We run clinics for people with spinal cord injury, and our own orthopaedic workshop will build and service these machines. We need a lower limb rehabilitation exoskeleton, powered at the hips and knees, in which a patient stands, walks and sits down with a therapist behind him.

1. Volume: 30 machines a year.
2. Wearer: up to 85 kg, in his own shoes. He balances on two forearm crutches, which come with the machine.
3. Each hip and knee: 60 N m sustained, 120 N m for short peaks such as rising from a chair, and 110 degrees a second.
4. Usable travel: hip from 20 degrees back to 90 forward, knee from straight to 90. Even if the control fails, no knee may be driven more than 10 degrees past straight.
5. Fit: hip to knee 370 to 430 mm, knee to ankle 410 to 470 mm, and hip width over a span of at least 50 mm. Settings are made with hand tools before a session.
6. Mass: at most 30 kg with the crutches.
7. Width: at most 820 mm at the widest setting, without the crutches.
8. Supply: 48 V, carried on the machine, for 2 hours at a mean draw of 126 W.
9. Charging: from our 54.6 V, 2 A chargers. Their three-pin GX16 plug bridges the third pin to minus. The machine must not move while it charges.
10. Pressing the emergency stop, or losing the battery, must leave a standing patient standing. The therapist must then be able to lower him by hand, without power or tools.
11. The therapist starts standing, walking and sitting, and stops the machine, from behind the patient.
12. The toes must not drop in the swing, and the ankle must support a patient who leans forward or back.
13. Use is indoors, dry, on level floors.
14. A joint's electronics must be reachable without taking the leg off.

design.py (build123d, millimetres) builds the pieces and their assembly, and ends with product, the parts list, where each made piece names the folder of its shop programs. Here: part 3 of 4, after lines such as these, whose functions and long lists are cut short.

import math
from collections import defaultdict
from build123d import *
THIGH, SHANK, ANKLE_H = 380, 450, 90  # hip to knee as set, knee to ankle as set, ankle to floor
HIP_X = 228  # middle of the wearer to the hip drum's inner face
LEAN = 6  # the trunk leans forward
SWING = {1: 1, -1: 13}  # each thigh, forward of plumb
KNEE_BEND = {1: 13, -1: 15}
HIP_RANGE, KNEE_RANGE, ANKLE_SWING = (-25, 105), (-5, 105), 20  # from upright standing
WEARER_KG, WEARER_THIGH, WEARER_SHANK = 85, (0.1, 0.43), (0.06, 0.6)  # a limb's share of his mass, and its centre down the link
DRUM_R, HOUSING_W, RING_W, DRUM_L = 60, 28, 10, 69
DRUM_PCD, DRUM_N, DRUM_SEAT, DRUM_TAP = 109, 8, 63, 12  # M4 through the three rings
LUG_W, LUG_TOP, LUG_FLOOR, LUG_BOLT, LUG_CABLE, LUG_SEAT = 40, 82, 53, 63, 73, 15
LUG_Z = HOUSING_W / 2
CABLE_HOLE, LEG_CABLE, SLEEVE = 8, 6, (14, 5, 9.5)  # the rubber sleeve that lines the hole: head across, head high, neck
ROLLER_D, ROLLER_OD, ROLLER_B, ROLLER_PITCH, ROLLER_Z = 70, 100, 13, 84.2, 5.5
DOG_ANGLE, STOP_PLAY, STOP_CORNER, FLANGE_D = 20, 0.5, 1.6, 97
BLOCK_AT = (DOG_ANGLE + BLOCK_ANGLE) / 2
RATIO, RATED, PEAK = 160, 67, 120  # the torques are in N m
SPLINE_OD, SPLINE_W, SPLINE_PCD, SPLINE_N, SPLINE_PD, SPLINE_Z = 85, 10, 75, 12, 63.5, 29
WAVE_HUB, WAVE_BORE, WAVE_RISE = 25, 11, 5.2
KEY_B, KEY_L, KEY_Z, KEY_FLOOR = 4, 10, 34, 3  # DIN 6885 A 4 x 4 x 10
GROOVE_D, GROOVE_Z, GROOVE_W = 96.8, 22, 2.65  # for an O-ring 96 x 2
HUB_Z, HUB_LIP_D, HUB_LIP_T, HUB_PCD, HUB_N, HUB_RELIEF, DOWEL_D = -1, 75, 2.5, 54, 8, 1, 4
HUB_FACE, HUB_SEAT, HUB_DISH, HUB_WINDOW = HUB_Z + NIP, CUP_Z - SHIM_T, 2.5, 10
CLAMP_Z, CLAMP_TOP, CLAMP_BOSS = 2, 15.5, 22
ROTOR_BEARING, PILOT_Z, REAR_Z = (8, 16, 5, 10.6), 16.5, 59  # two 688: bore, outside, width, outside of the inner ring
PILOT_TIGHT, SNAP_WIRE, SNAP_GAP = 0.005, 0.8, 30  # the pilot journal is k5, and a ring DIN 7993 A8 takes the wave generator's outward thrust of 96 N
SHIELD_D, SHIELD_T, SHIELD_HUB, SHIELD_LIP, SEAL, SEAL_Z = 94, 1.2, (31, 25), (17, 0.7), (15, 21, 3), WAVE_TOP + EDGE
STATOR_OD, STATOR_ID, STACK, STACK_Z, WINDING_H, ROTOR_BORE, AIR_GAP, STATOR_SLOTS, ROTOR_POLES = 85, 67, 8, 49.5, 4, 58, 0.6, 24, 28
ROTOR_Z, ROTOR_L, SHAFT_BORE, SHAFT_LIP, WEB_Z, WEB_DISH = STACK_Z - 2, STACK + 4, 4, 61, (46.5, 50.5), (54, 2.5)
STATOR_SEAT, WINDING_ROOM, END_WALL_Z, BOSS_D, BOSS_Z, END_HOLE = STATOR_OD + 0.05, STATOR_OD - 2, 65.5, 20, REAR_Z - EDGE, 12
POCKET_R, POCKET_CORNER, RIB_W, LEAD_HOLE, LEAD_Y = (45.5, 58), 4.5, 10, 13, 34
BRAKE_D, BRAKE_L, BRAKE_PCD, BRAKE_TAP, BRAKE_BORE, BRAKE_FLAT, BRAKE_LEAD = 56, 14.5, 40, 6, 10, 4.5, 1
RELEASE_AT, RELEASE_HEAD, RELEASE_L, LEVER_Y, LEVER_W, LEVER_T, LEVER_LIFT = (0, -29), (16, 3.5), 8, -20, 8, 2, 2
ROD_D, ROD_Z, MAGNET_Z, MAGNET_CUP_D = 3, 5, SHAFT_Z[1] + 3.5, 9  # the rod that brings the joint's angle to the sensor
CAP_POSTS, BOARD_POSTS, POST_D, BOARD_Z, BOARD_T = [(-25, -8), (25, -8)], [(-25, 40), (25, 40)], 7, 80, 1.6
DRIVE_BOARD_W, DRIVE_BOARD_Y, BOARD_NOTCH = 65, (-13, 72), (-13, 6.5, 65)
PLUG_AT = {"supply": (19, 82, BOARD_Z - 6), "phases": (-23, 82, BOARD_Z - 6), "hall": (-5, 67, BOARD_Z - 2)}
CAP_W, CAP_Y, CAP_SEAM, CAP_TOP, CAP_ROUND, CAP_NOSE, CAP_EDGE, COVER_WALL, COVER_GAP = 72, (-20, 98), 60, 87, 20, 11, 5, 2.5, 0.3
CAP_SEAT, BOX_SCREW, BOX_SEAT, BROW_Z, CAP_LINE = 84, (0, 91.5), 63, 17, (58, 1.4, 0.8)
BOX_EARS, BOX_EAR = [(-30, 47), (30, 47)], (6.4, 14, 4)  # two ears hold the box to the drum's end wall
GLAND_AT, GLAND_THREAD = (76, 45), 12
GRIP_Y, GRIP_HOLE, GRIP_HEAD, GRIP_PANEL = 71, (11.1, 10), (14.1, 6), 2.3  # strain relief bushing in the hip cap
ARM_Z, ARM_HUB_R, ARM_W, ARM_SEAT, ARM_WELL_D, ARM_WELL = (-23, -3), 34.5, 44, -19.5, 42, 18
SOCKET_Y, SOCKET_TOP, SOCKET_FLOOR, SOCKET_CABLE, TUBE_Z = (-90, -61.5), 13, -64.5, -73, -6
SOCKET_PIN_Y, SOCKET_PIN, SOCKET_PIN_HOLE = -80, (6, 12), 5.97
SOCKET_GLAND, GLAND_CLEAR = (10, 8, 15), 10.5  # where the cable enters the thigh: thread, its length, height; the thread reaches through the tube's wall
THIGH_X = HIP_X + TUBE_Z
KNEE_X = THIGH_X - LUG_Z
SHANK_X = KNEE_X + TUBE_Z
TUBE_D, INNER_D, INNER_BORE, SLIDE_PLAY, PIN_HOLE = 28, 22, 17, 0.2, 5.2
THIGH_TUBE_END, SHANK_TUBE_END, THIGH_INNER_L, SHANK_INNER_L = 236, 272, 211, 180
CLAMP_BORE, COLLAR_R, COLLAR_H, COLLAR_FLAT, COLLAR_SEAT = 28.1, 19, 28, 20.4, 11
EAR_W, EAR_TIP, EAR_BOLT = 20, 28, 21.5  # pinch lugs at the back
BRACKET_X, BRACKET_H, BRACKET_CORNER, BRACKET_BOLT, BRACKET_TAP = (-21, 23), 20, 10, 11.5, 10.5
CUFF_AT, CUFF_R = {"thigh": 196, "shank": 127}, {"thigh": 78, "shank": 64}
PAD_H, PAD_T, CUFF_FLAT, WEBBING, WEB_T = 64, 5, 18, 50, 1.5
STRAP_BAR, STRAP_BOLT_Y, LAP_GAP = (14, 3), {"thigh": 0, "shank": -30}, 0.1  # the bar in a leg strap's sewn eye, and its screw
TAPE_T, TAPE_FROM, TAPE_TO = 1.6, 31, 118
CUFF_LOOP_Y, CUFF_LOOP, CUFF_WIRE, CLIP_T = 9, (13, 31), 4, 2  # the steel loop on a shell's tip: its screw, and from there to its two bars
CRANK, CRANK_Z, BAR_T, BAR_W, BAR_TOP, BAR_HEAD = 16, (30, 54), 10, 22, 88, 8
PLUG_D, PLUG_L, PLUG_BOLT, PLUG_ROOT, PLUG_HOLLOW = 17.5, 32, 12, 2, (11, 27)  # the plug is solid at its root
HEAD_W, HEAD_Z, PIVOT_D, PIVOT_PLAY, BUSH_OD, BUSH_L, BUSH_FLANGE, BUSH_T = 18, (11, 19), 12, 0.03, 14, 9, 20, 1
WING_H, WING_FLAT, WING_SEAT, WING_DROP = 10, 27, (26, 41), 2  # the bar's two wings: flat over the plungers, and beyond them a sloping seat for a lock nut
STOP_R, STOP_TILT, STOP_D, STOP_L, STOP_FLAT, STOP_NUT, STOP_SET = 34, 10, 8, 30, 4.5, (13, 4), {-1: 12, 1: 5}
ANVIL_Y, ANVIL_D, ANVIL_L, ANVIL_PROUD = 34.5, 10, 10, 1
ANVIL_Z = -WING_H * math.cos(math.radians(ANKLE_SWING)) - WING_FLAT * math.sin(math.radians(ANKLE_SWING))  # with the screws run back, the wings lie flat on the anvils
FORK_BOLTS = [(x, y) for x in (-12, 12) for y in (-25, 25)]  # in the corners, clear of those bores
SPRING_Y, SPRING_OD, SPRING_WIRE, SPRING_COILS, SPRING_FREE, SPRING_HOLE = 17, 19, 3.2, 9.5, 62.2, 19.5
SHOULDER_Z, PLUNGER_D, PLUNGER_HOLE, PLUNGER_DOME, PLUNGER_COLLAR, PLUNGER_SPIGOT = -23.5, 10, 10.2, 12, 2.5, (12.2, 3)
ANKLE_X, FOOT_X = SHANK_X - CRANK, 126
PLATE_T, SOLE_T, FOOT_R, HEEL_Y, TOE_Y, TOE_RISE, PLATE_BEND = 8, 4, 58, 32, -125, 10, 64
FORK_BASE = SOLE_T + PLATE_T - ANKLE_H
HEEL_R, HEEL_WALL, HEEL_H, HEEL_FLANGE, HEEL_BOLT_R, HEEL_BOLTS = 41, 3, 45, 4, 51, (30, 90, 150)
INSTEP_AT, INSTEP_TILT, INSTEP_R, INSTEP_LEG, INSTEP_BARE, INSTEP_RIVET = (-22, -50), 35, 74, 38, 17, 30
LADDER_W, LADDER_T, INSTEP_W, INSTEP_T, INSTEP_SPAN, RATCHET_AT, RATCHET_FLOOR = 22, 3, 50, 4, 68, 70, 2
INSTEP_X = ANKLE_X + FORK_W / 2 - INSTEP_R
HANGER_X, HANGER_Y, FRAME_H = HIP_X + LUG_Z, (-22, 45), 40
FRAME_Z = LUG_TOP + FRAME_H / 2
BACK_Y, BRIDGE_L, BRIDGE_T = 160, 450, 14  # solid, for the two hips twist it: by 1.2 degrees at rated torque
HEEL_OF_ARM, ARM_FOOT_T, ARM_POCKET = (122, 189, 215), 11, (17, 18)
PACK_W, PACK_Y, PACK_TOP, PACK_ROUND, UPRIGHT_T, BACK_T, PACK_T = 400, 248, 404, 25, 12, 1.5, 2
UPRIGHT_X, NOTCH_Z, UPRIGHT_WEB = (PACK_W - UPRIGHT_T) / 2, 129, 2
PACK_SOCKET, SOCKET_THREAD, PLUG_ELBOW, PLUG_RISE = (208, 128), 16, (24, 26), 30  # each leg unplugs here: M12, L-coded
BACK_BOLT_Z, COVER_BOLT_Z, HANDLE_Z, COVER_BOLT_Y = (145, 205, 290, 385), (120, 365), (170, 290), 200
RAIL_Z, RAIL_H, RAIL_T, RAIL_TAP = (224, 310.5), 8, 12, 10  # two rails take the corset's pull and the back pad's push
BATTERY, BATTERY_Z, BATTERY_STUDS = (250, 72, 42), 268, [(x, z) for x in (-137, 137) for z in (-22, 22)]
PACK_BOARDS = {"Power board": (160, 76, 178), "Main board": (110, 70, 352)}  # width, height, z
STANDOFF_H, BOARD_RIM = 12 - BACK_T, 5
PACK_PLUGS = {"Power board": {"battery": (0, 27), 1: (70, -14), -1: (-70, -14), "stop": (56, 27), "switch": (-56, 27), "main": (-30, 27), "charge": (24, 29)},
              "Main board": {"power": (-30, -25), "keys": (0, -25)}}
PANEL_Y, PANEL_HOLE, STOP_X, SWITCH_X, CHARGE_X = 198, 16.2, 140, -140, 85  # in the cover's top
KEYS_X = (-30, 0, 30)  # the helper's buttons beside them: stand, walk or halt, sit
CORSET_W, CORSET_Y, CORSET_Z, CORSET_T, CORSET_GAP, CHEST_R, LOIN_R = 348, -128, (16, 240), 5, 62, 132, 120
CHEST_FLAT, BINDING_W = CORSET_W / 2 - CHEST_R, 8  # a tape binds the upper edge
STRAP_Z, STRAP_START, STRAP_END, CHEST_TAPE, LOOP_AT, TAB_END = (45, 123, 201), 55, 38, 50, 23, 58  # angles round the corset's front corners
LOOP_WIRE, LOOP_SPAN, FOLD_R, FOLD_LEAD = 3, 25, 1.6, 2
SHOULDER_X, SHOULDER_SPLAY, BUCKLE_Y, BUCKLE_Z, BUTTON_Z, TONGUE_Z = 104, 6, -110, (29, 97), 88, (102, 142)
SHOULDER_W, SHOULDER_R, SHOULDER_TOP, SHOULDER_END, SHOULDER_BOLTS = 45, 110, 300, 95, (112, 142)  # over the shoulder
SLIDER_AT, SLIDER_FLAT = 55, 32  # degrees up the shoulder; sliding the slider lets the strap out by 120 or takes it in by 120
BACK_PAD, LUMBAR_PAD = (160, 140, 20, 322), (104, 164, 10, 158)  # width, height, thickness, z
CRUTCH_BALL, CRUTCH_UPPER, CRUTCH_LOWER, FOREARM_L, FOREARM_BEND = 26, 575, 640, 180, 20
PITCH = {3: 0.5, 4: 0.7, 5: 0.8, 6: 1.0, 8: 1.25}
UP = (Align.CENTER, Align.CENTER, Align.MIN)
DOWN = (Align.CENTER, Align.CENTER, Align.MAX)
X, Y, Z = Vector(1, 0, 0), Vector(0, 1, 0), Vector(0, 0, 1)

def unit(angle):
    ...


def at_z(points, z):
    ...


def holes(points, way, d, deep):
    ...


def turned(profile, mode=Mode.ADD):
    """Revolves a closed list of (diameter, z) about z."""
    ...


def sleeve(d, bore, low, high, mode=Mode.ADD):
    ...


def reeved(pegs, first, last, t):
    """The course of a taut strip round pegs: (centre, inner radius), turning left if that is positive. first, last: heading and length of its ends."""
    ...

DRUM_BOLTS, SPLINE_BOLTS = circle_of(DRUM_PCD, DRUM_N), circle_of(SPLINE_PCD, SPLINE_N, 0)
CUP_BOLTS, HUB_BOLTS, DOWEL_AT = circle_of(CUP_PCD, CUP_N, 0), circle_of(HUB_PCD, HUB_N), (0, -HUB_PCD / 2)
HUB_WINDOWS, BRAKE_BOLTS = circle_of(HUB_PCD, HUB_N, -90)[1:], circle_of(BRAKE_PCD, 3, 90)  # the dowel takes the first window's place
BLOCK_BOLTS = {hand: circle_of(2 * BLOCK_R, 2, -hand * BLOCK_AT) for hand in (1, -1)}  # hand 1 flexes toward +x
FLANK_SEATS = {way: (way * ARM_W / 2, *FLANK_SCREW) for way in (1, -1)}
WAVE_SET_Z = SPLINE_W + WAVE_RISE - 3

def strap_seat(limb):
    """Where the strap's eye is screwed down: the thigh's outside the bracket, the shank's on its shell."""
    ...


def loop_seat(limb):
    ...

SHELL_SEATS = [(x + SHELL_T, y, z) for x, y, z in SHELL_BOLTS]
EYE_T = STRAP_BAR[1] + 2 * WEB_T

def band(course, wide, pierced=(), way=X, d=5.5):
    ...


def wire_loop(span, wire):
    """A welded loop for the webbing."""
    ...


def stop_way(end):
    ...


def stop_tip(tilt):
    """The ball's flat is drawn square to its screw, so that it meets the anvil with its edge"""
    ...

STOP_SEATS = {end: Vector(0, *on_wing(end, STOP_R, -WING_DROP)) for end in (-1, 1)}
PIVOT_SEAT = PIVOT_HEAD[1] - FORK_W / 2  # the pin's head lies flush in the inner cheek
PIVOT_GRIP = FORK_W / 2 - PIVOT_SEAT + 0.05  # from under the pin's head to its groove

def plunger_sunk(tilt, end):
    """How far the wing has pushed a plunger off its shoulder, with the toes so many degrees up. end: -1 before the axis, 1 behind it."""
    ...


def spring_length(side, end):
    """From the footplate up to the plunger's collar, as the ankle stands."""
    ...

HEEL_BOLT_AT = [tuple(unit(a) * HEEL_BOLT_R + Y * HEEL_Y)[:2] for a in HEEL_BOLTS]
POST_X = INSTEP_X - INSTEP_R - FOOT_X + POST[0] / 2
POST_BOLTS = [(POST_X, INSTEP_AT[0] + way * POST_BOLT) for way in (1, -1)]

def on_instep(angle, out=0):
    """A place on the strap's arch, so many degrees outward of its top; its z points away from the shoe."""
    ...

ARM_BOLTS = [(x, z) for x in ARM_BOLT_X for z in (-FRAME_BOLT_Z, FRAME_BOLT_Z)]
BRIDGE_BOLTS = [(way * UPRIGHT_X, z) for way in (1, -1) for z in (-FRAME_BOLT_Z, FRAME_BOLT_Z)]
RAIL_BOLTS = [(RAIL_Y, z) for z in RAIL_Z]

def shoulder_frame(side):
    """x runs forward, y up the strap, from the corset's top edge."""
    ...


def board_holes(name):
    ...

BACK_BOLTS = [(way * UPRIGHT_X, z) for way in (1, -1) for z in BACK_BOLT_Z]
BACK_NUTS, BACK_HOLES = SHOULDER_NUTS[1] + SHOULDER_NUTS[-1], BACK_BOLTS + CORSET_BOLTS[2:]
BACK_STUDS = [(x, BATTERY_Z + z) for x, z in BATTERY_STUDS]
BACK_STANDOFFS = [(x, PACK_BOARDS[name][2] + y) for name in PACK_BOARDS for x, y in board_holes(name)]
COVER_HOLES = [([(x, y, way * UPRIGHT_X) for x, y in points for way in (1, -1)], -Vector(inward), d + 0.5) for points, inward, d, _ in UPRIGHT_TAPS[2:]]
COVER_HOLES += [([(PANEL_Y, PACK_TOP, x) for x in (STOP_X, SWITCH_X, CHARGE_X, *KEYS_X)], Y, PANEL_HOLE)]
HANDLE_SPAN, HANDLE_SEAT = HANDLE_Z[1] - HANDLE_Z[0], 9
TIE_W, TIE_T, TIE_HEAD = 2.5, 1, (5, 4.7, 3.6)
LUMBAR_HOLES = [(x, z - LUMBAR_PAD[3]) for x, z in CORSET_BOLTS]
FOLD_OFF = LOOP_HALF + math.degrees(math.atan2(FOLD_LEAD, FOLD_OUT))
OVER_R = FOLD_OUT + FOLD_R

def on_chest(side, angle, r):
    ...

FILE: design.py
def chest_strap_course():
    """Sewn to the left wing, across the gap, through the loop and back onto its own loop tape."""
    turn = LOOP_AT - FOLD_OFF
    return on_chest(1, STRAP_START, CHEST_R), 180 + STRAP_START, [12, (CHEST_R, -STRAP_START), 2 * CHEST_FLAT, (CHEST_R, -turn), FOLD_LEAD, (FOLD_R, 180), FOLD_LEAD, (OVER_R, turn), 2 * CHEST_FLAT, (OVER_R, STRAP_END), 4], WEB_T


def loop_tab_course():
    turn = TAB_END - LOOP_AT - FOLD_OFF
    return on_chest(-1, TAB_END, CHEST_R + WEB_T), -TAB_END, [4, (CHEST_R, turn), FOLD_LEAD, (FOLD_R, -180), FOLD_LEAD, (OVER_R, 4 - turn), 4], WEB_T


def led_in(course):
    """The same course, its first straight laid before the start."""
    start, heading, legs, t = course
    return Vector(start) - unit(heading) * legs[0], heading, legs, t


def make_chest_strap():
    return band(led_in(chest_strap_course()), WEBBING)


def chest_tape(layer, start, straight):
    r = CHEST_R + WEB_T + layer * TAPE_T
    return band((on_chest(1, start, r), 180 + start, [(r, -start), straight], TAPE_T), WEBBING)


def make_chest_loop_tape():
    return chest_tape(0, CHEST_TAPE, 2 * CHEST_FLAT)


def make_chest_hook_tape():
    return chest_tape(1, STRAP_END, CHEST_FLAT)


def make_loop_tab():
    return band(led_in(loop_tab_course()), WEBBING)


def make_strap_loop():
    return wire_loop(LOOP_SPAN, LOOP_WIRE)


BAR_Z = TONGUE_Z[1] - 7  # the strap folds round the tongue's bar here


ARCH_LOW = Vector(FOLD_R - BUCKLE_Y - SHOULDER_R, SHOULDER_TOP - SHOULDER_R - SLIDER_FLAT * unit(SLIDER_AT).X)  # the centres of the strap's curve below and above its slider
ARCH_HIGH = ARCH_LOW + unit(90 + SLIDER_AT) * SLIDER_FLAT
TAIL_R = SHOULDER_R - WEB_T - LAP_GAP
SLIDER_BAR = (ARCH_LOW + ARCH_HIGH) / 2 + unit(SLIDER_AT) * (TAIL_R - FOLD_R)


def shoulder_course():
    """From its end, sewn round the slider's middle bar, down round the tongue's bar, and up through the slider over the shoulder."""
    back = Vector(WEB_T + SHOULDER_R - BACK_Y, ARCH_HIGH.Y)
    pegs = [(SLIDER_BAR, -FOLD_R), (ARCH_LOW, -TAIL_R), ((-BUCKLE_Y, BAR_Z), FOLD_R), (ARCH_LOW, SHOULDER_R), (ARCH_HIGH, SHOULDER_R), (back, SHOULDER_R)]
    return reeved(pegs, (100 + SLIDER_AT, SLIDER_FLAT / 2), (-90, back.Y - SHOULDER_END), WEB_T)


def make_strap_slider():
    """Three bars between two cheeks. The origin is the middle bar, and y points away from the shoulder."""
    bars = [(0, 0), *[(way * 10, 2 * (FOLD_R + WEB_T) + LAP_GAP) for way in (1, -1)]]
    with BuildPart() as slider:
        with BuildSketch(*[Plane.XY.offset(z) for z in (SHOULDER_W / 2 + 0.5, -SHOULDER_W / 2 - 3.5)]) as cheek:
            Polygon((3, -2.5), (14, 4), (14, 9), (-14, 9), (-14, 4), (-3, -2.5), align=None)
            fillet(cheek.vertices(), 2)
        extrude(amount=3)
        with Locations(*bars):
            Cylinder(FOLD_R, SHOULDER_W + 4)
    return slider.part


SHOULDER_HOLES = [(-BACK_Y, v, 0) for v in SHOULDER_BOLTS]


def make_shoulder_strap():
    return band(shoulder_course(), SHOULDER_W, SHOULDER_HOLES, X, 4.5)


def make_buckle():
    with BuildPart() as buckle:
        with BuildSketch(Plane.YZ) as front:
            Polygon((BUCKLE_Z[0], -19), (BUCKLE_Z[0] + 14, -24), (BUCKLE_Z[1], -24), (BUCKLE_Z[1], 24), (BUCKLE_Z[0] + 14, 24), (BUCKLE_Z[0], 19), align=None)
            fillet(front.vertices(), 5)
        extrude(amount=12, both=True)
        fillet(buckle.faces().filter_by(Axis.X).edges(), 4)
        with Locations((3, BUTTON_Z, 0)):
            Box(10, 10, 36, align=(Align.MIN, Align.MIN, Align.CENTER), mode=Mode.SUBTRACT)
        with Locations((0, BUCKLE_Z[1], 0)):
            Box(3, 25, 22, align=(Align.CENTER, Align.MAX, Align.CENTER), mode=Mode.SUBTRACT)
    return buckle.part


def make_buckle_button():
    with BuildPart() as button:
        with BuildSketch():
            Polygon((3, BUTTON_Z), (12, BUTTON_Z), (11, BUTTON_Z + 7), (6, TONGUE_Z[0] - 1), (3, TONGUE_Z[0] - 1), align=None)
        extrude(amount=17.8, both=True)
        with Locations((11, BUTTON_Z + 7, 0)):  # a groove parts its two ridges
            Box(3, 1.5, 36, mode=Mode.SUBTRACT)
    return button.part


def make_buckle_tongue():
    with BuildPart() as tongue:
        with BuildSketch(Plane.YZ):
            with Locations((sum(TONGUE_Z) / 2, 0)):
                RectangleRounded(TONGUE_Z[1] - TONGUE_Z[0], 62, 7)
        extrude(amount=6, both=True)
        fillet(tongue.faces().filter_by(Axis.X).edges(), 2)
        with Locations((0, BAR_Z - 6, 0)):
            Box(14, 20, SHOULDER_W + 2, align=(Align.CENTER, Align.MIN, Align.CENTER), mode=Mode.SUBTRACT)
        with Locations((0, BAR_Z, 0)):
            Cylinder(FOLD_R, SHOULDER_W + 4)
        with Locations((6, TONGUE_Z[0] + 13, 0)):
            Box(3, 13, 44, mode=Mode.SUBTRACT)
        with Locations((0, TONGUE_Z[0] + 1, 0)):
            Box(3, 31, 22, align=(Align.CENTER, Align.MAX, Align.CENTER))
    return tongue.part


def buckle_stalk(side):
    """The buckle's own webbing, which twists from the corset's inside to the buckle."""
    frame, angle = shoulder_frame(side), math.degrees(math.asin((SHOULDER_X - 3 - CHEST_FLAT) / (CHEST_R - CORSET_T)))
    seam, along = on_chest(side, angle, CHEST_R - CORSET_T - 1.6), unit(side * angle)
    top = Plane(frame.from_local_coords((-BUCKLE_Y, BUCKLE_Z[0])), -frame.z_dir, frame.y_dir)
    with BuildPart() as stalk:
        for place, wide in ((Plane(seam + Z * (CORSET_Z[1] - 40), along, Z), 42), (Plane(seam + Z * (CORSET_Z[1] + 1), along, Z), 42), (top, 34)):
            with BuildSketch(place):
                Rectangle(wide, 2 * WEB_T)
        loft(ruled=True)
    return stalk.part


def make_left_buckle_stalk():
    return buckle_stalk(1)


def make_right_buckle_stalk():
    return buckle_stalk(-1)


def make_back_pad():
    with BuildPart() as pad:
        with BuildSketch():
            RectangleRounded(*BACK_PAD[:2], 20)
        extrude(amount=BACK_PAD[2])
    return pad.part


def make_lumbar_pad():
    with BuildPart() as pad:
        with BuildSketch():
            RectangleRounded(*LUMBAR_PAD[:2], 6)
            with Locations(*LUMBAR_HOLES):
                Circle(6, mode=Mode.SUBTRACT)
        extrude(amount=LUMBAR_PAD[2])
    return pad.part


# ======== Crutch, bought. The lower pieces are drawn up from the foot's ball, the upper ones from the grip's root. ========

FOREARM = Plane((0, 0, 0), X, Z.rotate(Axis.X, -FOREARM_BEND))


def make_crutch_foot():
    with BuildPart() as foot:
        turned([(0, 0), (62, 0), (66, 5), (60, 12), (54, 14), (54, 21), (46, 26), (26, 29), (26, 24), (0, 24)])
        with Locations((0, 0, 10)):
            with PolarLocations(31, 5, -72):
                with Locations(Rot(90, 0, 0)):
                    Cylinder(10, 22)
                with Locations((0, 11, 0), (0, -11, 0)):
                    Sphere(9.5)
        with Locations((0, 0, CRUTCH_BALL)):
            Sphere(13.5, mode=Mode.SUBTRACT)
    return foot.part


def make_crutch_ferrule():
    with BuildPart() as ferrule:
        Sphere(13.5)
        turned([(0, 5), (20, 5), (22, 13), (45, 14), (48, 17), (37, 68), (34, 70), (22, 70), (22, 25), (0, 25)])
    return ferrule.part


def make_crutch_lower_tube():
    with BuildPart() as tube:
        sleeve(22, 19.6, 25, CRUTCH_LOWER)
    return tube.part


def make_crutch_upper_tube():
    with BuildPart() as tube:
        sleeve(25, 22.1, -CRUTCH_UPPER, -30)
        holes([(-13, 0, 130 - CRUTCH_UPPER + 25 * k) for k in range(8)], X, 7, 26)
        with Locations(*[(way * 12.2, 0, 105 - CRUTCH_UPPER) for way in (1, -1)]):  # the spring pin's two buttons
            Cylinder(3.5, 2, rotation=(0, 90, 0))
    return tube.part


def make_crutch_collar():
    with BuildPart() as collar:
        low = -CRUTCH_UPPER
        turned([(22, low - 3), (28, low - 3), (30, low - 2), (30, low + 16), (25, low + 17), (25, low), (22, low)])
    return collar.part


def make_crutch_grip():
    with BuildPart() as grip:
        turned([(25, -122), (29, -122), (31, -40), (35, -15), (35, 18), (0, 18), (0, -30), (25, -30)])
        with Locations(FOREARM):
            Cylinder(14, 70, align=UP)
        with BuildSketch() as section:
            with BuildLine():
                Spline((15, 0), (17, -35), (19, -65), (17.5, -95), (22.5, -112))
                ThreePointArc((22.5, -112), (15, -121), (0, -123))
                Polyline((0, -123), (0, 0), (15, 0))
            make_face()
        revolve(axis=Axis.Y)
        with Locations((0, -112, 0)):  # the seam of the end cap
            Torus(22.5, 0.6, rotation=(90, 0, 0), mode=Mode.SUBTRACT)
        holes([FOREARM.z_dir * 70], -FOREARM.z_dir, 19, 40)
    return grip.part


def make_crutch_forearm_tube():
    with BuildPart() as tube:
        sleeve(19, 16.6, 30, FOREARM_L)
    return tube.part


def make_crutch_cuff():
    with BuildPart() as cuff:
        with BuildSketch(Plane.XY.offset(FOREARM_L - 12)):
            with Locations((0, -58)):
                Ellipse(53, 48)
                Ellipse(49.5, 44.5, mode=Mode.SUBTRACT)
                Rectangle(20, 60, align=(Align.CENTER, Align.MAX), mode=Mode.SUBTRACT)
            with Locations((12, -105), (-12, -105)):
                Circle(3.5)
        extrude(amount=42)
        with Locations((0, 0, FOREARM_L - 75)):
            Cylinder(12.5, 95, align=UP)
        holes([(0, 0, FOREARM_L)], -Z, 19, 80)
    return cuff.part


# ======== Fasteners ========

def hexagon(flats, low, high, mode=Mode.ADD):
    corners = [unit(60 * k) * (flats / math.sqrt(3)) + Z * low for k in range(6)]
    extrude(Face(Wire.make_polygon(corners)), amount=high, dir=Z, mode=mode)


HEADS = {"ISO4762": {3: (5.5, 3, 2.5), 4: (7, 4, 3), 5: (8.5, 5, 4), 6: (10, 6, 5)}, "ISO7380": {3: (5.7, 1.65, 2), 4: (7.6, 2.2, 2.5), 5: (9.5, 2.75, 3)},
         "ISO10642": {4: (8.96, 2.48, 2.5), 5: (11.2, 3.1, 3)}, "ISO4026": {4: (4, 0, 2)}}  # head across, head high, key


def make_screw(standard, d, length):
    head, high, key = HEADS[standard][d]
    tip = [(0, -length), (0.78 * d, -length), (d, 0.11 * d - length)]
    top = {"ISO4762": [(d, 0), (head, 0), (head, 0.9 * high), (0.9 * head, high)], "ISO7380": [(d, 0), (head, 0), (head, 0.15 * high), (0.9 * head, 0.4 * high), (0.7 * head, 0.75 * high), (0.42 * head, high)],
           "ISO10642": [(d, -high), (head, 0)], "ISO4026": [(d, 0)]}[standard]
    with BuildPart() as screw:
        turned([*tip, *top, (0, top[-1][1])])
        hexagon(key, top[-1][1] - 0.5 * d, 0.5 * d, Mode.SUBTRACT)
    return screw.part


def make_tapping_screw():
    with BuildPart() as screw:
        turned([(0, -13), (0.6, -13), (2.9, -10.7), (2.9, 0), (5.5, 0), (5.5, 1.4), (3.6, 2.4), (0, 2.4)])
        with Locations((0, 0, 2.4)):
            Box(3, 0.7, 1.4, align=DOWN, mode=Mode.SUBTRACT)
            Box(0.7, 3, 1.4, align=DOWN, mode=Mode.SUBTRACT)
    return screw.part


def make_nut(d, flats, high, insert=0):
    with BuildPart() as nut:
        hexagon(flats, 0, high)
        if insert:
            turned([(0, high), (0.94 * flats, high), (0.8 * flats, high + insert), (0, high + insert)])
        holes([(0, 0, 0)], Z, d, high + insert)
    return nut.part


def make_clinch_nut():
    with BuildPart() as nut:
        turned([(4, -0.9), (5.4, -0.9), (5.4, 0), (7.9, 0), (7.9, 2), (4, 2)])
    return nut.part


def make_rivet(grip):
    with BuildPart() as rivet:
        turned([(0, 2.4), (4, 1.8), (7, 0), (4, 0), (4, -grip), (7, -grip), (4, -grip - 1.8), (0, -grip - 2.4)])
    return rivet.part


# ======== Where each copy sits, what it moves with, and the order of assembly ========

PLACES, BODIES, JOINS, ORDER, CABLES = defaultdict(list), defaultdict(list), [], [], []
JOINTS, STOPS, COUPLES, FOLLOWERS, DRIVES, SPRINGS, TOOLS = [], [], [], [], [], [], []
SIDES, ENDS, HERE = {1: "left", -1: "right"}, {-1: "front", 1: "rear"}, Location()
SCREW_KINDS = {"ISO4762": "Cap screw", "ISO7380": "Button screw", "ISO10642": "Countersunk screw", "ISO4026": "Set screw"}
SCREWS = {}

HIP_Z = ANKLE_H + max(THIGH * unit(SWING[s]).X + SHANK * unit(KNEE_BEND[s] - SWING[s]).X for s in SIDES)
PELVIS = Pos(0, 0, HIP_Z) * Rot(LEAN, 0, 0)
THIGHS = {s: Pos(0, 0, HIP_Z) * Rot(-SWING[s], 0, 0) for s in SIDES}
SHANKS = {s: THIGHS[s] * Pos(0, 0, -THIGH) * Rot(KNEE_BEND[s], 0, 0) for s in SIDES}
FEET = {s: SHANKS[s] * Pos(0, 0, -SHANK) * Rot(SWING[s] - KNEE_BEND[s], 0, 0) for s in SIDES}


def point(frame, p=(0, 0, 0)):
    return [round(v, 3) for v in (frame * Pos(*p)).position]


def way_of(frame, way):
    return [round(v, 6) for v in ((frame * Pos(*way)).position - frame.position).normalized()]


def facing(p, way, x=None):
    return Plane(origin=p, x_dir=x, z_dir=way).location


def drum_frame(link, side, x):
    return link * facing((side * x, 0, 0), X * side, Y * side)


def fit(name, body, frame, *spots):
    """Places copies of a piece, and gives their names."""
    first = len(PLACES[name])
    PLACES[name] += [frame * spot for spot in spots or [HERE]]
    names = [f"{name}-{k + 1}" for k in range(first, len(PLACES[name]))]
    BODIES[body] += names
    return names


def bring(steps, names, frame, way, travel=70):
    """A step of the order: the copies come from that way, or are laid on the bench, or are "wound" or "threaded" in place."""
    how = {} if way is None else {"in_place": way} if isinstance(way, str) else {"from": way_of(frame, way), "travel": travel}
    steps.append({"put": names, **how})
    return names


def mount(steps, name, body, frame, way, *spots, travel=70, join=None):
    names = bring(steps, fit(name, body, frame, *spots), frame, way, travel)
    JOINS.extend([copy, *join] for copy in names if join)
    return names[0]


def bolts(steps, standard, d, length, body, frame, points, out):
    """Cap screws are class 12.9. Every screw in metal that has no lock nut gets medium thread locker."""
    name = f"{SCREW_KINDS[standard]} M{d}x{length}"
    SCREWS[name] = f"{standard} M{d}x{length}"
    return mount(steps, name, body, frame, out, *[facing(p, out) for p in points], travel=length + 14)


def aside(steps, name):
    """Starts a group that is built on its own."""
    steps.append({"group": name, "steps": []})
    return steps[-1]["steps"]


def cable(d, *legs, finish="black rubber"):
    """Each leg: a body, a frame and points in it."""
    run = [(body, Vector(point(frame, p))) for body, frame, *points in legs for p in points]
    ways = [((run[min(k + 1, len(run) - 1)][1] - p).normalized() if k + 1 < len(run) else Vector()) + ((p - run[k - 1][1]).normalized() if k else Vector()) for k, (_, p) in enumerate(run)]
    CABLES.append({"d": d, "finish": finish, "through": [[body, [round(v, 2) for v in p], [round(v, 4) for v in way.normalized()]] for (body, p), way in zip(run, ways)]})


def bearing(steps, body, rotor, frame, z):
    """Gives the outer and the inner ring."""
    rings = [fit(f"Bearing 688 {ring} ring", owner, frame, Pos(0, 0, z))[0] for ring, owner in (("outer", body), ("inner", rotor))]
    return bring(steps, rings, frame, -Z, 40)


def tapes(steps, name, body, frame, strap):
    """A strap's closure. Both tapes are stitched to it round their edges and across every 40, and are threaded with it."""
    pair = bring(steps, fit(f"{name} loop tape", body, frame) + fit(f"{name} hook tape", body, frame), frame, "threaded")
    JOINS.extend([tape, strap, "sew"] for tape in pair)


def into_plug(name):
    """The last points of a lead that rises from the plug box and turns back into its plug, which is drawn as the lead's end"""
    x, y, z = PLUG_AT[name]
    return (0.8 * x, y + 5, z - 13), (x, y + 7, z - 4), (x, y, z), (x, DRIVE_BOARD_Y[1] + 1, z)


def build_drive(steps, side, joint):
    """One drum with its output arm. Gives the frames of its motor end and its arm, the arm's name, and what is left to do once its cables are in."""
    hand, hip = SIDES[side], joint == "hip"
    name, rotor = f"{hand} {joint}", f"{hand} {joint} rotor"
    fixed, moving = ("pelvis", f"{hand} thigh") if hip else (f"{hand} thigh", f"{hand} shank")
    housing = drum_frame(PELVIS, side, HIP_X) if hip else drum_frame(THIGHS[side] * Pos(0, 0, -THIGH), side, KNEE_X)
    arm = drum_frame(THIGHS[side], side, HIP_X) if hip else drum_frame(SHANKS[side], side, KNEE_X)
    motor = housing * Rot(0, 0, -90 * side * hip)  # at the hip the plug box points backward
    limits, flexed, toward = (HIP_RANGE, SWING[side] + LEAN, -1) if hip else (KNEE_RANGE, KNEE_BEND[side], 1)
    turn = side * toward

    body = mount(steps, "Bearing housing" if turn < 0 else "Mirrored bearing housing", fixed, housing, None)
    bring(steps, fit("Roller bearing outer ring", fixed, housing, Pos(0, 0, ROLLER_Z)) + fit("Roller bearing inner ring", moving, arm, Pos(0, 0, ROLLER_Z)), housing, Z)
    mount(steps, "Output hub", moving, arm, Z)
    group = aside(steps, f"{name} gear ring")
    ring = mount(group, "Gear ring", fixed, housing, None)
    mount(group, "O-ring", fixed, housing, -Z, Pos(0, 0, GROOVE_Z + GROOVE_W / 2))
    bring(steps, [f"@{name} gear ring"], housing, Z)
    mount(steps, "Friction shim", moving, arm, Z, Pos(0, 0, HUB_SEAT))
    cup = mount(steps, "Flexspline", moving, arm, Z, Pos(0, 0, SPLINE_Z))
    group = aside(steps, f"{name} cup clamp")
    clamp = mount(group, "Cup clamp", moving, arm, None)
    rod = mount(group, "Sensor rod", moving, arm, Z, join=(clamp, "glue"))
    bring(steps, [f"@{name} cup clamp"], housing, Z)
    bolts(steps, "ISO4762", 4, 16, moving, arm, at_z(CUP_BOLTS, CLAMP_TOP), Z)
    mount(steps, "Circular spline", fixed, housing, Z, Pos(0, 0, SPLINE_Z))
    bolts(steps, "ISO4762", 4, 16, fixed, housing, at_z(SPLINE_BOLTS, SPLINE_Z + SPLINE_W), Z)

    group = aside(steps, f"{name} rotor set")
    shaft = mount(group, "Rotor shaft", rotor, housing, None)
    magnets = mount(group, "Motor rotor", rotor, housing, Z, Pos(0, 0, ROTOR_Z), join=(shaft, "glue"))
    sealed = aside(group, f"{name} shield")
    shield = mount(sealed, "Grease shield", fixed, housing, None, join=(ring, "glue"))  # bedded in flange sealant
    mount(sealed, "Lip seal", fixed, housing, -Z, Pos(0, 0, SEAL_Z), join=(shield, "press"))
    bring(group, [f"@{name} shield"], housing, -Z)
    mount(group, "Key", rotor, housing, Y, facing((0, KEY_FLOOR, KEY_Z), Y, Z))
    wave = mount(group, "Wave generator", rotor, housing, -Z, Pos(0, 0, SPLINE_Z))
    for way in (X, -Y):
        bolts(group, "ISO4026", 4, 6, rotor, housing, [way * (WAVE_BORE / 2 + 6) + Z * (SPLINE_Z + WAVE_SET_Z)], way)
    outer, inner = bearing(group, moving, rotor, arm, PILOT_Z)  # pressed on by its inner ring; its outer ring then slips into the clamp
    JOINS.extend([[inner, shaft, "press"], [outer, clamp, "glue"]])
    mount(group, "Snap ring", rotor, housing, -Z, Pos(0, 0, PILOT_Z - SNAP_WIRE / 2), travel=20)
    bring(steps, [f"@{name} rotor set"], housing, Z)
    # The brake slides onto the shaft's flat in the open, and turns with the rotor until its holes lie under those of the end wall.
    brake, _, tongue = bring(steps, fit("Brake body", fixed, motor) + fit("Brake disc", rotor, housing) + fit("Brake lever", f"{name} brake lever", motor), motor, Z)

    group = aside(steps, f"{name} motor end")
    shell = mount(group, "Motor housing", fixed, motor, None)
    mount(group, "Wave washer", fixed, motor, -Z, Pos(0, 0, REAR_Z + ROTOR_BEARING[2]))
    _, inner = bearing(group, fixed, rotor, motor, REAR_Z)
    stator = bring(group, [fit(n, fixed, motor, Pos(0, 0, STACK_Z))[0] for n in ("Motor stator", "Motor windings", "Motor Hall board")], motor, -Z)[0]
    JOINS.extend([[stator, shell, "glue"], [inner, shaft, "glue"]])
    bring(steps, [f"@{name} motor end"], housing, Z)
    # Flange sealant under the arm keeps the grease in, and silicone round the motor's leads keeps the dust out. They are not drawn
    bolts(steps, "ISO7380", 3, 8, fixed, motor, at_z(BRAKE_BOLTS, DRUM_L), Z)
    bolts(steps, "ISO4762", 4, 45, fixed, housing, at_z(DRUM_BOLTS, DRUM_SEAT), Z)
    thumb = mount(steps, "Release screw", f"{name} release", motor, Z, Pos(*RELEASE_AT, DRUM_L), travel=25)
    holder = mount(steps, "Magnet cup", moving, arm, Z, join=(rod, "glue"))
    mount(steps, "Sensor magnet", moving, arm, Z, Pos(0, 0, MAGNET_Z), join=(holder, "glue"))  # magnetised across its diameter

    group = aside(steps, f"{name} arm")
    lever = straight = mount(group, "Output arm", moving, arm, None)
    mount(group, "Dowel", moving, arm, Z, Pos(*DOWEL_AT, HUB_Z - 6), join=(lever, "press"))
    for way, seat in FLANK_SEATS.items():
        bolts(group, "ISO10642", 4, 8, moving, arm, [seat], X * way)
    if not hip:
        straight = mount(group, "Stop block", moving, arm, Z, *[Rot(0, 0, half - turn * BLOCK_AT) * Pos(0, 0, -STOP_PLAY) for half in (0, 180)])
        bolts(group, "ISO7380", 3, 8, moving, arm, at_z(BLOCK_BOLTS[turn], ARM_Z[1]), -Z)
    bring(steps, [f"@{name} arm"], housing, -Z)
    bolts(steps, "ISO4762", 5, 25, moving, arm, at_z(HUB_BOLTS, ARM_SEAT), -Z)

    box, cap = (f"{hand.title()} hip box", "Hip cap") if hip else ("Knee box", "Knee cap")
    group = aside(steps, f"{name} box") if hip else steps
    mount(group, box, fixed, motor, None if hip else Z)
    if hip:
        mount(group, "Cable gland", fixed, motor, X * -side, facing((-side * CAP_W / 2, *GLAND_AT), X * -side, Y), travel=25)
        mount(group, "Gland nut", fixed, motor, X * side, facing((side * (COVER_WALL - CAP_W / 2), *GLAND_AT), X * side, Z), travel=16)
        bring(steps, [f"@{name} box"], motor, Z)
    bolts(steps, "ISO7380", 3, 8, fixed, motor, at_z(BOX_EARS, DRUM_L + BOX_EAR[2]), Z)
    # The shank's twist passes through the knee's lug too, so the inner tube is bonded there.
    mount(steps, "Hanger stub" if hip else "Thigh slider", fixed, housing, Y, facing((0, LUG_FLOOR, LUG_Z), Y, Z * side), join=None if hip else (body, "glue"))
    bolts(steps, "ISO4762", 5, 35, fixed, housing, [(-turn * LUG_SEAT, LUG_BOLT, LUG_Z)], X * -turn)
    floor = Pos(0, LUG_CABLE, HOUSING_W + COVER_GAP + COVER_WALL)
    if not hip:
        mount(steps, "Cable sleeve", fixed, motor, Z, floor, travel=45)
    mount(steps, "Drive board", fixed, motor, Z, Pos(0, 0, BOARD_Z + BOARD_T) * Rot(0, 180, 0))
    bolts(steps, "ISO7380", 3, 8, fixed, motor, at_z(BOARD_POSTS, BOARD_Z + BOARD_T), Z)

    def close(steps):
        if not hip:
            mount(steps, "Cable tie", fixed, motor, "tied", floor * Pos(0, 0, SLEEVE[1] + TIE_HEAD[1] / 2) * Rot(90, 0, 0))  # a stopper, so that no pull reaches the plug
        lid = mount(steps, cap, fixed, motor, Z)
        if hip:
            mount(steps, "Cord grip", fixed, motor, Z, Pos(0, GRIP_Y, CAP_TOP), join=(lid, "snap"))
        bolts(steps, "ISO7380", 3, 12, fixed, motor, at_z(CAP_POSTS, CAP_SEAT), Z)
        mount(steps, "Tapping screw", fixed, motor, Z, Pos(*BOX_SCREW, BOX_SEAT), travel=40)

    # Three loose phase wires, six Hall wires and the brake's two, drawn as three bundles
    wound, lying, (hx, hy, hz) = STACK_Z + STACK + WINDING_H, DRUM_L + 2.6, PLUG_AT["hall"]
    cable(4, (fixed, motor, (-3, LEAD_Y, wound), (-3, LEAD_Y + 1, DRUM_L - 1), (-4, LEAD_Y + 10, lying), (-8, DRUM_R - 5, lying - 0.3), (-9, DRUM_R + 4, DRUM_L - 2), (-12, LUG_CABLE, CAP_SEAM - 3),
              *into_plug("phases")), finish="red plastic")
    for d, finish, x, start in ((2.5, "grey plastic", -3, (3, LEAD_Y, wound + 1.2)), (2, "blue plastic", 0, (0, BRAKE_D / 2, END_WALL_Z - 2))):
        cable(d, (fixed, motor, start, (start[0], start[1] + 3, DRUM_L - 1), (start[0], LEAD_Y + 10, lying), (start[0] - 3, DRUM_R - 3, lying - 1), (hx, hy, DRUM_L), (hx + x - 1, hy + 7, hz - 5),
                  (hx + x, hy + 5, hz), (hx + x, hy, hz)), finish=finish)

    hinge = {"type": "hinge", "on": fixed, "at": point(housing, (0, 0, ROLLER_Z + ROLLER_B / 2)), "axis": [toward, 0, 0]}
    JOINTS.extend([{"name": name, "moves": moving, "range": [a - flexed for a in limits], **hinge}, {"name": rotor, "moves": rotor, **hinge}])
    # The range runs from tooth to tooth; the controller slows the joint over the last 10 degrees, and halts it 3 short of each.
    STOPS.extend({"joint": name, "at": a - flexed, "between": [dog, body]} for a, dog in zip(limits, (straight, lever)))
    COUPLES.append({"follows": rotor, "drive": name, "ratio": -RATIO, "between": [wave, cup], "unit": True})
    # 0.75 N m x 160 x 0.65 is more than the gear's 67 N m; the driver's 11.1 A limit gives the peak; 3500 rpm / 160 the speed.
    # The brake holds 1.3 N m x 160 = 208 N m without any help from the gear's losses: 1.7 times the peak.
    DRIVES.append({"joint": name, "by": [stator, magnets], "rated": RATED, "peak": PEAK, "speed": 130, "brake": True})
    # Without power, the helper frees a joint with three turns of its thumb screw. A nylon patch keeps the screw where it is left.
    release, lift, seat = f"{name} release", f"{name} brake lever", point(motor, (*RELEASE_AT, DRUM_L))
    JOINTS.extend([{"name": lift, "type": "slide", "on": fixed, "moves": lift, "at": seat, "axis": way_of(motor, Z), "range": [0, LEVER_LIFT]},
                   {"name": release, "type": "screw", "on": lift, "moves": release, "at": seat, "axis": way_of(motor, -Z), "pitch": PITCH[4], "range": [0, round(360 * LEVER_LIFT / PITCH[4])], "holds_by": [thumb, tongue]}])
    FOLLOWERS.append({"joint": lift, "between": [thumb, shell], "toward": -1})  # the brake's springs keep the screw's head on the end wall
    STOPS.extend([{"joint": lift, "at": 0, "between": [tongue, brake]}, {"joint": lift, "at": LEVER_LIFT, "between": [tongue, shell]}])
    return motor, arm, lever, close

def build_strut(steps, side, limb, link, x, end, socket):
    """The outer tube of a thigh or shank in its socket, with bracket and collar. Gives what is left to do once the inner tube is in."""
    body, strut = f"{SIDES[side]} {limb}", link * Pos(side * x, 0, 0)
    tube = mount(steps, f"{limb.title()} tube", body, strut, -Z, join=(socket, "glue"))
    for way in (Y, -Y):  # pressed in flush while the epoxy is wet
        pin = mount(steps, "Socket pin", body, strut, way, facing(way * (ARM_W / 2) + Z * SOCKET_PIN_Y, -way), travel=20, join=(socket, "press"))
        JOINS.append([pin, tube, "press"])
    if limb == "thigh":
        mount(steps, "Thigh gland", body, strut, X * side, facing((side * (SOCKET_TOP - TUBE_Z), 0, SOCKET_CABLE), X * side, Y), travel=20)
    cuff = strut * facing((0, 0, -CUFF_AT[limb]), Z * -side, X * -side)
    collar = strut * facing((0, 0, COLLAR_H / 2 - end), Z * -side, X * -side)
    mount(steps, "Cuff bracket", body, cuff, Z * side, travel=end - CUFF_AT[limb] + 30, join=(tube, "clamp"))
    mount(steps, "Collar", body, collar, Z * side, join=(tube, "clamp"))

    def finish(steps):
        bolts(steps, "ISO7380", 5, 12, body, collar, [(0, -COLLAR_FLAT, 0)], -Y)
        for frame in (collar, cuff):
            bolts(steps, "ISO4762", 5, 20, body, frame, [(-EAR_W / 2, EAR_BOLT, 0)], -X)
        shell = mount(steps, f"{limb.title()} shell", body, cuff, X, travel=40)
        bolts(steps, "ISO10642", 5, 14, body, cuff, SHELL_SEATS, X)
        mount(steps, "Cuff loop", body, cuff, X, facing(loop_seat(limb), X, -Y), travel=20)
        bolts(steps, "ISO7380", 5, 8, body, cuff, [loop_seat(limb) + X * CLIP_T], X)
        mount(steps, f"{limb.title()} pad", body, cuff, "wound", join=(shell, "glue"))
        # The strap's eye is shut round its bar by a box and cross of 40 x 40, in bonded nylon thread Tex 70 at 3 a stitch: it bears 3 kN.
        strap = mount(steps, f"{limb.title()} strap", body, cuff, "threaded")
        tapes(steps, limb.title(), body, cuff, strap)
        mount(steps, "Strap bar", body, cuff, Z * side, facing(strap_seat(limb) - X * WEB_T, -X, Y), travel=WEBBING + 2)
        seat = strap_seat(limb) - X * EYE_T
        mount(steps, "Washer M5", body, cuff, -X, facing(seat, -X), travel=20)
        bolts(steps, "ISO7380", 5, 16 if limb == "thigh" else 12, body, cuff, [seat - X], -X)
        if limb == "shank":
            bolts(steps, "ISO7380", 5, 10, body, cuff, [(BRACKET_X[0], 0, 0)], -X)
    return finish


def build_foot(steps, side):
    hand = SIDES[side]
    foot, shank, outward = f"{hand} foot", f"{hand} shank", facing((side * ANKLE_X, 0, 0), Z, X * side)
    plate, fork, bar = FEET[side] * Pos(side * FOOT_X, 0, SOLE_T - ANKLE_H), FEET[side] * outward, SHANKS[side] * Pos(0, 0, -SHANK) * outward
    tilt, plungers = KNEE_BEND[side] - SWING[side], {}
    fork_name = mount(steps, "Ankle fork", foot, fork, None)
    anvils = {end: mount(steps, "Anvil", foot, fork, Z, facing((0, side * end * ANVIL_Y, ANVIL_Z), -Z), join=(fork_name, "glue")) for end in ENDS}
    for end, word in ENDS.items():
        name, seat, sunk = f"{hand} {word} plunger", Vector(side * ANKLE_X, end * SPRING_Y, FORK_BASE), plunger_sunk(tilt, end)
        plungers[name] = mount(steps, "Plunger", name, FEET[side], -Z, Pos(seat.X, seat.Y, SHOULDER_Z - sunk))
        spring = mount(steps, f"{hand.title()} {word} spring", foot, FEET[side], -Z, Pos(seat))
        SPRINGS.append({"copy": spring, "from": [foot, point(FEET[side], seat)], "to": [name, point(FEET[side], seat + Z * spring_length(side, end))]})
        JOINTS.append({"name": name, "type": "slide", "on": foot, "moves": name, "at": point(FEET[side], seat), "axis": [0, 0, 1], "range": [round(sunk - plunger_sunk(ANKLE_SWING, -1), 2), round(sunk, 2)]})
        STOPS.append({"joint": name, "at": round(sunk, 2), "between": [plungers[name], fork_name]})
    tread_name = mount(steps, f"{hand.title()} footplate", foot, plate, -Z)
    bolts(steps, "ISO10642", 5, 20, foot, fork, at_z(FORK_BOLTS, FORK_BASE - PLATE_T), -Z)
    mount(steps, "Strap post", foot, plate, Z, Pos(side * POST_X, INSTEP_AT[0], PLATE_T))
    bolts(steps, "ISO10642", 5, 20, foot, plate, [(side * x, y, 0) for x, y in POST_BOLTS], -Z)
    mount(steps, f"{hand.title()} sole", foot, plate, -Z, join=(tread_name, "glue"))
    mount(steps, "Heel cup", foot, plate, Y, Pos(0, HEEL_Y, PLATE_T))
    bolts(steps, "ISO7380", 4, 10, foot, plate, at_z(HEEL_BOLT_AT, PLATE_T + HEEL_FLANGE), Z)
    group = aside(steps, f"{hand} ankle bar")
    bar_name = mount(group, "Ankle bar", shank, bar, None)
    for way in (X, -X):
        mount(group, "Ankle bush", shank, bar, way, facing(way * (HEAD_W / 2), way), travel=20, join=(bar_name, "press"))
    bring(steps, [f"@{hand} ankle bar"], fork, Z)
    mount(steps, "Ankle pin", foot, fork, -X, facing((PIVOT_SEAT, 0, 0), X), travel=40)
    mount(steps, "Circlip", foot, fork, X, facing((PIVOT_SEAT + PIVOT_GRIP, 0, 0), X, Y), travel=20)
    run_back = {}
    for end, word in ENDS.items():
        name, seat, way, tip = f"{hand} {word} stop", STOP_SEATS[side * end], stop_way(side * end), stop_tip(STOP_SET[end])
        mount(steps, "Stop screw", name, bar, way, facing(seat + way * (WING_DROP + tip), way), travel=STOP_L)
        nut = mount(steps, "Stop nut", name, bar, way, facing(seat, way, X), travel=20)
        run_back[name] = math.ceil(360 * (stop_tip(ANKLE_SWING) - tip) / PITCH[STOP_D])
        JOINTS.append({"name": name, "type": "screw", "on": shank, "moves": name, "at": point(bar, seat), "axis": way_of(bar, way), "pitch": PITCH[STOP_D], "range": [0, run_back[name]], "holds_by": [nut, bar_name]})
    up = Z.rotate(Axis.X, INSTEP_TILT)
    arch = FEET[side] * Plane((side * INSTEP_X, *INSTEP_AT), X * side, (X * side).cross(up)).location
    group = aside(steps, f"{hand} instep")
    mount(group, "Instep pad", foot, arch, None)
    ratchet = on_instep(RATCHET_AT, LADDER_T).location
    bring(group, fit("Ratchet tail", foot, arch) + fit("Ladder strap", foot, arch) + fit("Ratchet frame", foot, arch, ratchet) + fit("Ratchet lever", foot, arch, ratchet), arch, X + Y)
    mount(group, "Inner strap", foot, arch, Y - X, Rot(0, 180, 0))
    for angle in (INSTEP_RIVET, -INSTEP_RIVET):
        mount(group, "Rivet", foot, arch, on_instep(angle).z_dir, on_instep(angle, LADDER_T).location)
    bring(steps, [f"@{hand} instep"], arch, Y)
    for way in (X, -X):
        seat = way * (INSTEP_R + LADDER_T)
        mount(steps, "Washer M5", foot, arch, way, facing(seat, way), travel=20)
        bolts(steps, "ISO7380", 5, 10, foot, arch, [seat + way], way)
    FOLLOWERS.extend({"joint": name, "between": [copy, bar_name], "toward": 1} for name, copy in plungers.items())
    JOINTS.append({"name": f"{hand} ankle", "type": "hinge", "on": shank, "moves": foot, "at": point(fork), "axis": [-1, 0, 0], "range": [-ANKLE_SWING - tilt, ANKLE_SWING - tilt], "after": {f"{hand} hip": 45, **run_back},
                   "holds_by": [plungers[f"{hand} rear plunger"], bar_name]})
    STOPS.extend({"joint": f"{hand} ankle", "at": -end * ANKLE_SWING - tilt, "between": [bar_name, anvils[end]]} for end in ENDS)
    return bar


def build_leg(side):
    hand = SIDES[side]
    thigh, shank = f"{hand} thigh", f"{hand} shank"
    # What the links lift: the wearer's thigh, and his shank with the foot, each at its centre of mass
    for limb, link, length, (share, centre) in (("Thigh", THIGHS[side], THIGH, WEARER_THIGH), ("Shank", SHANKS[side], SHANK, WEARER_SHANK)):
        TOOLS.append({"on": f"{limb} shell-{len(PLACES[f'{limb} shell']) + 1}", "at": point(link, (side * FOOT_X, 0, -centre * length)), "payload_kg": round(share * WEARER_KG, 1)})
    leg = aside(ORDER, f"{hand} leg")
    hip_motor, hip_arm, socket, close_hip = build_drive(leg, side, "hip")
    finish_thigh = build_strut(leg, side, "thigh", THIGHS[side], THIGH_X, THIGH_TUBE_END, socket)

    lower = aside(leg, f"{hand} lower leg")
    knee, _, socket, close_knee = build_drive(lower, side, "knee")
    finish_shank = build_strut(lower, side, "shank", SHANKS[side], SHANK_X, SHANK_TUBE_END, socket)
    foot = aside(lower, f"{hand} foot set")
    bar = build_foot(foot, side)
    mount(foot, "Shank slider", shank, SHANKS[side], Z, Pos(side * SHANK_X, 0, BAR_TOP - SHANK))
    flank = (INNER_D - SLIDE_PLAY) / 2
    bolts(foot, "ISO7380", 5, 30, shank, bar, [(CRANK - flank, 0, BAR_TOP + PLUG_BOLT)], -X)
    mount(foot, "Lock nut M5", shank, bar, X, facing((CRANK + flank, 0, BAR_TOP + PLUG_BOLT), X), travel=20)
    bring(lower, [f"@{hand} foot set"], SHANKS[side], -Z, SHANK_INNER_L)
    finish_shank(lower)
    bring(leg, [f"@{hand} lower leg"], THIGHS[side], -Z, THIGH_INNER_L)
    finish_thigh(leg)
    # The trunk and the knee's cable are threaded with ferrules on their ends, and then screwed into their plugs: nothing is crimped on the leg.
    close_knee(leg)
    close_hip(leg)

    bring(ORDER, [f"@{hand} leg"], PELVIS, -Z)
    hanger = PELVIS * Pos(side * HANGER_X, 0, FRAME_Z)
    bolts(ORDER, "ISO4762", 5, 35, "pelvis", hanger, [X * (side * HOUSING_W / 2)], X * side)
    mount(ORDER, "Lock nut M5", "pelvis", hanger, X * -side, facing(X * (-side * HOUSING_W / 2), X * -side), travel=20)
    mount(ORDER, "Knob washer", "pelvis", hanger, Z, Pos(0, 0, FRAME_H / 2))
    mount(ORDER, "Draw knob", "pelvis", hanger, Z, Pos(0, 0, FRAME_H / 2 + 1.5))

    elbow = PELVIS * facing((side * PACK_W / 2, *PACK_SOCKET), X * side, -Y.rotate(Axis.X, -PLUG_RISE))
    mount(ORDER, "Leg plug", "pelvis", elbow, Z, travel=20)

    (gy, gz), (px, pz), (high, long) = GLAND_AT, PACK_PLUGS["Power board"][side], PLUG_ELBOW
    cable(7, ("pelvis", PELVIS, (px, PLUG_Y, PACK_BOARDS["Power board"][2] + pz), (side * 85, PACK_SOCKET[0] - 2, 158), (side * 150, *PACK_SOCKET), (side * (PACK_W / 2 - UPRIGHT_T), *PACK_SOCKET)))
    cable(7, ("pelvis", elbow, (long, 0, high), (long + 14, 0, high + 2)), ("pelvis", PELVIS, (side * 244, 138, 156), (side * 263, 100, 130), (side * (HIP_X + gz), gy + 2, 85)),
          ("pelvis", hip_motor, (-side * (CAP_W / 2 + 22), gy, gz), (-side * (CAP_W / 2 - GLAND_THREAD), gy, gz), (-side * 12, gy + 2, gz + 3), *into_plug("supply")))
    bend = 3 * LEG_CABLE  # the cables' jackets end inside the boxes; the tight turns to the plugs are those of loose cores
    into_tube = [(0, SOCKET_CABLE - bend * (1 - unit(a).X), TUBE_Z + TUBE_D / 2 - bend * unit(a).Y) for a in (0, 30, 60, 90)]
    into_box = [(0, LUG_CABLE + bend * (1 - unit(a).X), LUG_Z - 5.4 + bend * (1 - unit(a).Y)) for a in (90, 60, 30, 0)]
    # The loop behind the hip is long enough for full flexion. It is clamped at both ends; what a new thigh length needs is fed through the thigh's gland.
    cable(LEG_CABLE, ("pelvis", hip_motor, *into_plug("supply")[::-1], (6, GRIP_Y + 6, 55), (0, GRIP_Y, 64), (0, GRIP_Y, CAP_TOP - 9), (0, GRIP_Y, CAP_TOP + 6), (side * 26, 80, 104), (side * 66, 104, 114), (side * 96, 112, 120)),
          (thigh, hip_motor, (side * 108, 86, 108), (side * 98, 38, 84)),
          (thigh, hip_arm, (side * 8, SOCKET_CABLE - 6, 56), (0, SOCKET_CABLE, 38), (0, SOCKET_CABLE, SOCKET_TOP + SOCKET_GLAND[2]), *into_tube, (0, -125, TUBE_Z - 2), (0, -200, TUBE_Z)),
          (thigh, knee, (0, 120, LUG_Z - 3), *into_box, (0, LUG_CABLE, HOUSING_W + 12), (5, LUG_CABLE + 5, 51), *into_plug("supply")))


PLUG_Y = BACK_Y + BACK_T + STANDOFF_H + BOARD_T + 8  # the mouths of the plugs on the backpack's boards


def build_back():
    front = PELVIS * facing((0, BACK_Y, FRAME_Z), -Y, X)
    sideways = PELVIS * facing((0, 0, 0), X, Y)
    plate = PELVIS * facing((0, BACK_Y + BACK_T, 0), -Y, X)
    mount(ORDER, "Bridge", "pelvis", front, None)
    mount(ORDER, "Upright", "pelvis", sideways, X, Pos(0, 0, UPRIGHT_X), Pos(0, 0, -UPRIGHT_X))
    bolts(ORDER, "ISO4762", 6, 20, "pelvis", front, at_z(BRIDGE_BOLTS, -6.5), Z)
    mount(ORDER, "Rail", "pelvis", PELVIS, -Y, *[Pos(0, BACK_Y + BACK_T, z - RAIL_H / 2) for z in RAIL_Z])
    for side in SIDES:
        bolts(ORDER, "ISO7380", 4, 20, "pelvis", sideways, at_z(RAIL_BOLTS, side * PACK_W / 2), Z * side)
    group = aside(ORDER, "back plate set")
    sheet = mount(group, "Back plate", "pelvis", plate, None)
    for name, points, z, way in (("Clinch nut", BACK_NUTS, 0, -Z), ("Clinch stud", BACK_STUDS, BACK_T, Z), ("Standoff", BACK_STANDOFFS, BACK_T, Z)):
        mount(group, name, "pelvis", plate, way, *[facing(p, -Z) for p in at_z(points, z)], join=(sheet, "press"))  # clinched; their flush heads are left off
    for name, (_, _, z) in PACK_BOARDS.items():
        board = plate * Pos(0, z, -STANDOFF_H) * Rot(0, 180, 0)
        mount(group, name, "pelvis", board, Z)
        bolts(group, "ISO7380", 3, 8, "pelvis", board, at_z(board_holes(name), BOARD_T), Z)
    battery = plate * Pos(0, BATTERY_Z, 0) * Rot(0, 180, 0)
    mount(group, "Battery", "pelvis", battery, Z)
    mount(group, "Lock nut M4", "pelvis", battery, Z, *[Pos(p) for p in at_z(BATTERY_STUDS, 4)])
    bring(ORDER, ["@back plate set"], plate, Z)
    bolts(ORDER, "ISO7380", 4, 10, "pelvis", plate, at_z(BACK_BOLTS, BACK_T), Z)
    for side in SIDES:
        mount(ORDER, "Leg socket", "pelvis", sideways, Z * side, facing((*PACK_SOCKET, side * PACK_W / 2), Z * side))
    group = aside(ORDER, "cover set")
    mount(group, "Back cover", "pelvis", sideways, None)
    for name, x in (("Stop button", STOP_X), ("Main switch", SWITCH_X), ("Charge socket", CHARGE_X), *[("Push button", x) for x in KEYS_X]):
        top = PELVIS * Pos(x, PANEL_Y, PACK_TOP + PACK_T)
        part, *_ = bring(group, fit(name, "pelvis", top) + (fit("Stop button head", "pelvis", top, Pos(0, 0, 13)) if x == STOP_X else []), top, Z)
        mount(group, "Panel nut", "pelvis", top, -Z, Pos(0, 0, -PACK_T - 3), travel=45)
        if x == CHARGE_X:
            mount(group, "Dust cap", "pelvis", top, Z, travel=20, join=(part, "press"))
    bring(ORDER, ["@cover set"], PELVIS, Y, 110)
    for points, way, d in COVER_HOLES[:-1]:
        if d > 5:
            mount(ORDER, "Handle", "pelvis", sideways, X, *[facing((PACK_Y + PACK_T, sum(HANDLE_Z) / 2, s * UPRIGHT_X), X, Y) for s in SIDES])
        standard, size, length, seat = ("ISO4762", 5, 20, PACK_T + HANDLE_SEAT) if d > 5 else ("ISO7380", 4, 10, PACK_T)
        bolts(ORDER, standard, size, length, "pelvis", sideways, [Vector(p) + way * seat for p in points], way)
    for side in SIDES:
        arm = PELVIS * Pos(0, 0, FRAME_Z) * Rot(0, 90 - 90 * side, 0)
        mount(ORDER, "Pelvis arm", "pelvis", arm, -Y)
        bolts(ORDER, "ISO4762", 6, 25, "pelvis", arm, [(x, BACK_Y - ARM_FOOT_T, z) for x, z in ARM_BOLTS], -Y)

    def plug(board, name):
        x, z = PACK_PLUGS[board][name]
        return x, PLUG_Y, PACK_BOARDS[board][2] + z

    low, high, over, tabs = BATTERY_Z - BATTERY[1] / 2, BATTERY_Z + BATTERY[1] / 2, PACK_Y - 28, PACK_TOP + PACK_T - 32
    for d, finish, points in ((6, "red plastic", [(0, 192, low), (0, 203, low - 12), (0, 198, low - 25), plug("Power board", "battery")]),
                              (4, "grey plastic", [plug("Power board", "main"), (-30, over - 4, low - 10), (-30, over, BATTERY_Z), (-30, over - 4, high + 8), plug("Main board", "power")]),
                              (4, "yellow plastic", [plug("Power board", "stop"), (66, over - 4, low - 10), (110, over, BATTERY_Z), (STOP_X, PANEL_Y + 4, tabs - 30), (STOP_X, PANEL_Y, tabs)]),
                              (4, "black plastic", [plug("Power board", "switch"), (-66, over - 4, low - 10), (-110, over, BATTERY_Z), (SWITCH_X, PANEL_Y + 4, tabs - 30), (SWITCH_X, PANEL_Y, tabs)]),
                              (4, "red plastic", [plug("Power board", "charge"), (30, over - 4, low - 10), (60, over, BATTERY_Z), (CHARGE_X, PANEL_Y + 4, tabs - 30), (CHARGE_X, PANEL_Y, tabs)]),
                              *[(2.5, "grey plastic", [plug("Main board", "keys"), (x / 2, PANEL_Y - 4, tabs - 18), (x, PANEL_Y, tabs - 10), (x, PANEL_Y, tabs)]) for x in KEYS_X]):
        cable(d, ("pelvis", PELVIS, *points), finish=finish)
    return sheet
